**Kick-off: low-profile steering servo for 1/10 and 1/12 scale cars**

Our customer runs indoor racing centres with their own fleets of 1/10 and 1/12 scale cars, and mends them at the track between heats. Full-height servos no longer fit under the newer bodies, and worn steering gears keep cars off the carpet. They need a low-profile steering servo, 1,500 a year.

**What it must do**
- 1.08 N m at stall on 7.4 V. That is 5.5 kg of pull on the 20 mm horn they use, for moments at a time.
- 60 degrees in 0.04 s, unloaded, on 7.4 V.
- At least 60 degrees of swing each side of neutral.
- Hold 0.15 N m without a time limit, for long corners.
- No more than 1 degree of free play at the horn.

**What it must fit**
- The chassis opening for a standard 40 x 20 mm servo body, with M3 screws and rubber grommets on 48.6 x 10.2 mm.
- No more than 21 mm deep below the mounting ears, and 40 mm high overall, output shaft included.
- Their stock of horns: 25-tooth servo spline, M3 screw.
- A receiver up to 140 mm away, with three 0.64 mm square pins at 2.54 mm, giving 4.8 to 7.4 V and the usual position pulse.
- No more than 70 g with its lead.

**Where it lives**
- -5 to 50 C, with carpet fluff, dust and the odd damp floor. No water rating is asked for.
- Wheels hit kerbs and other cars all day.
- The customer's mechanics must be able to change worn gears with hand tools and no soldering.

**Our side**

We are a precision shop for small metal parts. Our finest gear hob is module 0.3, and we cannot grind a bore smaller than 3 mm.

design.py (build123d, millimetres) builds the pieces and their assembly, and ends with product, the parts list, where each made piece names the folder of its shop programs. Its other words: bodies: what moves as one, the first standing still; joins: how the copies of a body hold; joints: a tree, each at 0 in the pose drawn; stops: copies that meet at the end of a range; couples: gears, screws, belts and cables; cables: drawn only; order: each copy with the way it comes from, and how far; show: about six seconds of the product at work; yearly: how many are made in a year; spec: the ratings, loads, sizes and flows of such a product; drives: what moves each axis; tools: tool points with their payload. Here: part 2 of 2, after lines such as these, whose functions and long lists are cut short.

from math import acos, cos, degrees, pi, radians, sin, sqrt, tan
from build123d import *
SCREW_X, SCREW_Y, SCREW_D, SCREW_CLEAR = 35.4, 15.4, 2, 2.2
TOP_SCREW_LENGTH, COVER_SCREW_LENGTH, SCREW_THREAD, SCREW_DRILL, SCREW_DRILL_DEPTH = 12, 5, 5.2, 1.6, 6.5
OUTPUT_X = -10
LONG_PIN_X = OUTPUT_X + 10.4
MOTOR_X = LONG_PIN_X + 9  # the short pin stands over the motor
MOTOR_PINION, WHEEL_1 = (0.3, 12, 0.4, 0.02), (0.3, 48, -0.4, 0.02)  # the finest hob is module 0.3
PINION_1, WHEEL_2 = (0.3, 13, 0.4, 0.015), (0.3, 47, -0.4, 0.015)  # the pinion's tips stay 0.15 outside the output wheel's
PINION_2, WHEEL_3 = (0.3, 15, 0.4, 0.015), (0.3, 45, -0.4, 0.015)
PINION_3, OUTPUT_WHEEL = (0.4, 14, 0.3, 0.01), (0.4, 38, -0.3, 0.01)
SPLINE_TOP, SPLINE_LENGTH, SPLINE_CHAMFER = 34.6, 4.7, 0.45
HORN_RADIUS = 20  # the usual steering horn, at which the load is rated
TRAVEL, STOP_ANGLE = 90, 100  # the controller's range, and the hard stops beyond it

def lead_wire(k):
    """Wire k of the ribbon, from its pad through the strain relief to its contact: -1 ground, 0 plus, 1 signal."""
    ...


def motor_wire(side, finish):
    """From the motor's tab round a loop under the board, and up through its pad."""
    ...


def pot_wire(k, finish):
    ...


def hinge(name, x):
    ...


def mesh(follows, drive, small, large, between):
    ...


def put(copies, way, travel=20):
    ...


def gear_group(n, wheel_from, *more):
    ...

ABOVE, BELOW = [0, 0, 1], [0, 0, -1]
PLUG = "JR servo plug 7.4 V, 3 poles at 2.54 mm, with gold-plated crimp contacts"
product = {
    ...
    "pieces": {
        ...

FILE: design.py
        "Cover screw": {"bought": "cross pan head screw JIS B1111 M2x5", "material": "bolt steel 23MnB4", "finish": "blackened steel",
                        "threads": [{"male": True, "d": SCREW_D, "pitch": 0.4, "from": [0, 0, 0], "to": [0, 0, -COVER_SCREW_LENGTH]}]},
        "Small screw": {"bought": "ISO7045 M1.6x4"},
        "Shaft ring": {"bought": "ORING 6x0.6", "material": "rubber NBR", "finish": "black rubber"},
        "Seam ring": {"bought": "O-ring 29 x 0.6 NBR", "material": "rubber NBR", "finish": "black rubber"},
        "Plug housing": {"bought": PLUG, "material": "PA6", "finish": "black plastic", "grams": 0.25},
        "Plug contact": {"bought": PLUG, "material": "phosphor bronze", "finish": "gold", "grams": 0.08},
    },
    "bodies": {
        "case": ["Middle case-1"],
        "output": ["Output gear-1", "Stop pin-1", "Upper bearing inner ring-1", "Lower bearing inner ring-1", "Potentiometer shaft-1"],
        "gear 3": ["Gear 3 wheel-1", "Gear 3 pinion-1", "Gear bush-1"],
        **{f"gear {n}": [f"Gear {n} wheel-1", f"Gear {n} pinion-1"] for n in (2, 1)},
        "rotor": ["Motor rotor-1", "Motor pinion-1"],
    },
    "joins": [
        *[[f"Gear {n} wheel-1", f"Gear {n} pinion-1", "press"] for n in (1, 2, 3)],
        ["Gear bush-1", "Gear 3 pinion-1", "press"],
        ["Motor pinion-1", "Motor rotor-1", "press"],
        ["Stop pin-1", "Output gear-1", "press"],
        ["Lower bearing outer ring-1", "Middle case-1", "press"],
        ["Upper bearing outer ring-1", "Top case-1", "press"],
        ["Pin bush-1", "Middle case-1", "press"],
        ["Pin bush-2", "Top case-1", "press"],
        ["Pin bush-3", "Top case-1", "press"],
        ["Control board-1", "Middle case-1", "glue"],  # silicone on the ledge
        ["Label-1", "Top case-1", "glue"],
        ["Insulating sheet-1", "Bottom cover-1", "glue"],
    ],
    "joints": [
        {**hinge("output", OUTPUT_X), "range": [-TRAVEL, TRAVEL]},  # the usual pulse of 900 to 2100 us commands -60 to 60
        hinge("gear 3", LONG_PIN_X), hinge("gear 2", MOTOR_X), hinge("gear 1", LONG_PIN_X), hinge("rotor", MOTOR_X),
    ],
    "stops": [{"joint": "output", "at": end, "between": ["Stop pin-1", "Top case-1"]} for end in (-STOP_ANGLE, STOP_ANGLE)],
    "couples": [
        mesh("gear 3", "output", PINION_3, OUTPUT_WHEEL, ["Gear 3 pinion-1", "Output gear-1"]),
        mesh("gear 2", "gear 3", PINION_2, WHEEL_3, ["Gear 2 pinion-1", "Gear 3 wheel-1"]),
        mesh("gear 1", "gear 2", PINION_1, WHEEL_2, ["Gear 1 pinion-1", "Gear 2 wheel-1"]),
        mesh("rotor", "gear 1", MOTOR_PINION, WHEEL_1, ["Motor pinion-1", "Gear 1 wheel-1"]),
    ],
    # At 7.4 V the motor's 1.15 ohm and 0.06 in lead, bridge and shunt pass 6.1 A, or 13.7 mNm: x 117.8 x 0.68 = 1.1 Nm at stall.
    # 30000 rpm / 117.8 = 255 rpm, or 0.04 s for 60 deg. The motor bears 1.3 A for good, a fifth of its stall current.
    "drives": [{"joint": "output", "by": ["Motor-1", "Motor rotor-1"], "rated": 0.22, "peak": 1.08, "speed": 1500, "brake": False}],
    # The servo's rating of 11 kg cm, at the end of the horn that the user fits. Like any servo's it is a stall rating, for moments.
    "tools": [{"on": "Output gear-1", "at": [OUTPUT_X, HORN_RADIUS, SPLINE_TOP], "payload_kg": 5.5}],
    # Battery rail: 4.8 to 7.4 V from the receiver, 6.1 A at stall, by the plug and the plus and minus wires to J1; shunt R9 lies in the minus.
    # 3.3 V rail: regulator U1, under 15 mA, for controller U2 and the potentiometer.
    # Pulse: the third wire of the lead to J1.3, filtered into U2.
    # Motor: bridge Q1 to Q4 (12 A or more each), by two wires from J2.
    # Current: R9's drop is filtered into U2's comparator and converter. U2 chops the bridge at 6.5 A, on a reversal or a full pack too,
    # and folds back to 1.3 A once the running sum of current squared passes 18 A2s (0.5 s of stall, 27 K in the winding).
    # The plug, good for 3 A, so carries more only for that half second.
    # Potentiometer: three wires to J3, the wiper filtered into U2's converter. U2 brakes within the range, 10 deg short of the stops,
    # and opens the bridge if the wiper is lost. Centre and end points are set in U2, by pad TP1 under the cover.
    # U2's firmware, which does this and closes the position loop, is loaded by the same pad and is not part of this design.
    # There is no brake and no stop button: the receiver's switch cuts the rail.
    "cables": [
        *[lead_wire(k) for k in (-1, 0, 1)],
        motor_wire(1, "red PVC"), motor_wire(-1, "blue PVC"),
        pot_wire(-1, "red PVC"), pot_wire(0, "white PVC"), pot_wire(1, "black PVC"),
    ],
    # All screws go in with thread locker, and the train is greased before the top case goes on.
    # The potentiometer is turned to neutral, which lays its flats along the case, before the output gear goes on.
    "order": [
        put(["Middle case-1"], ABOVE),
        put(["Pin bush-1", "Short pin-1"], ABOVE),
        put(["Lower bearing outer ring-1", "Lower bearing inner ring-1"], ABOVE),
        {"group": "motor", "steps": [{"put": ["Motor-1", "Motor rotor-1"]}, put(["Motor pinion-1"], ABOVE)]},
        put(["@motor"], BELOW, 25),
        put(["Small screw-1", "Small screw-2"], ABOVE),
        put(["Potentiometer-1", "Potentiometer shaft-1"], BELOW, 30),
        put(["Small screw-3", "Small screw-4"], BELOW),
        put(["Control board-1"], BELOW),
        put(["Strain relief-1"], BELOW),
        gear_group(1, BELOW),
        put(["@gear 1"], ABOVE),
        put(["Long pin-1"], ABOVE),
        gear_group(2, BELOW),
        put(["@gear 2"], ABOVE),
        {"group": "output", "steps": [{"put": ["Output gear-1"]}, put(["Stop pin-1"], ABOVE)]},
        put(["@output"], ABOVE),
        gear_group(3, ABOVE, put(["Gear bush-1"], ABOVE)),
        put(["@gear 3"], ABOVE),
        put(["Seam ring-2"], ABOVE),
        {"group": "top", "steps": [{"put": ["Top case-1"]}, put(["Shaft ring-1"], BELOW),
                                   put(["Upper bearing outer ring-1", "Upper bearing inner ring-1"], BELOW), put(["Pin bush-2", "Pin bush-3"], BELOW)]},
        put(["@top"], ABOVE),
        put([f"Top screw-{n}" for n in (1, 2, 3, 4)], ABOVE),
        {"group": "cover", "steps": [{"put": ["Bottom cover-1"]}, put(["Insulating sheet-1"], ABOVE), put(["Seam ring-1"], ABOVE)]},
        put(["@cover"], BELOW),
        put([f"Cover screw-{n}" for n in (1, 2, 3, 4)], BELOW),
        put(["Label-1"], ABOVE),
        put(["Plug housing-1", "Plug contact-1", "Plug contact-2", "Plug contact-3"], ABOVE),
    ],
    "show": [
        {"move": {"output": 60}, "seconds": 0.8}, {"move": {"output": -60}, "seconds": 1.2}, {"move": {"output": TRAVEL}, "seconds": 1.4},
        {"move": {"output": -TRAVEL}, "seconds": 1.6}, {"move": {"output": 0}, "seconds": 1},
    ],
    "spec": {"grams": 54.5, "volts": 7.4,
             "loads": [{"joint": "output", "newton_metres": 1.08}, {"on": "Output gear-1", "newtons": 54, "way": [0, 1, 0], "at": [OUTPUT_X, 0, SPLINE_TOP]}],
             "work": [{"drive": "rotor", "by": "motor", "rated": 13.7, "out": "output", "travel": 2 * TRAVEL, "newtons": 1080}]},  # both at stall
}
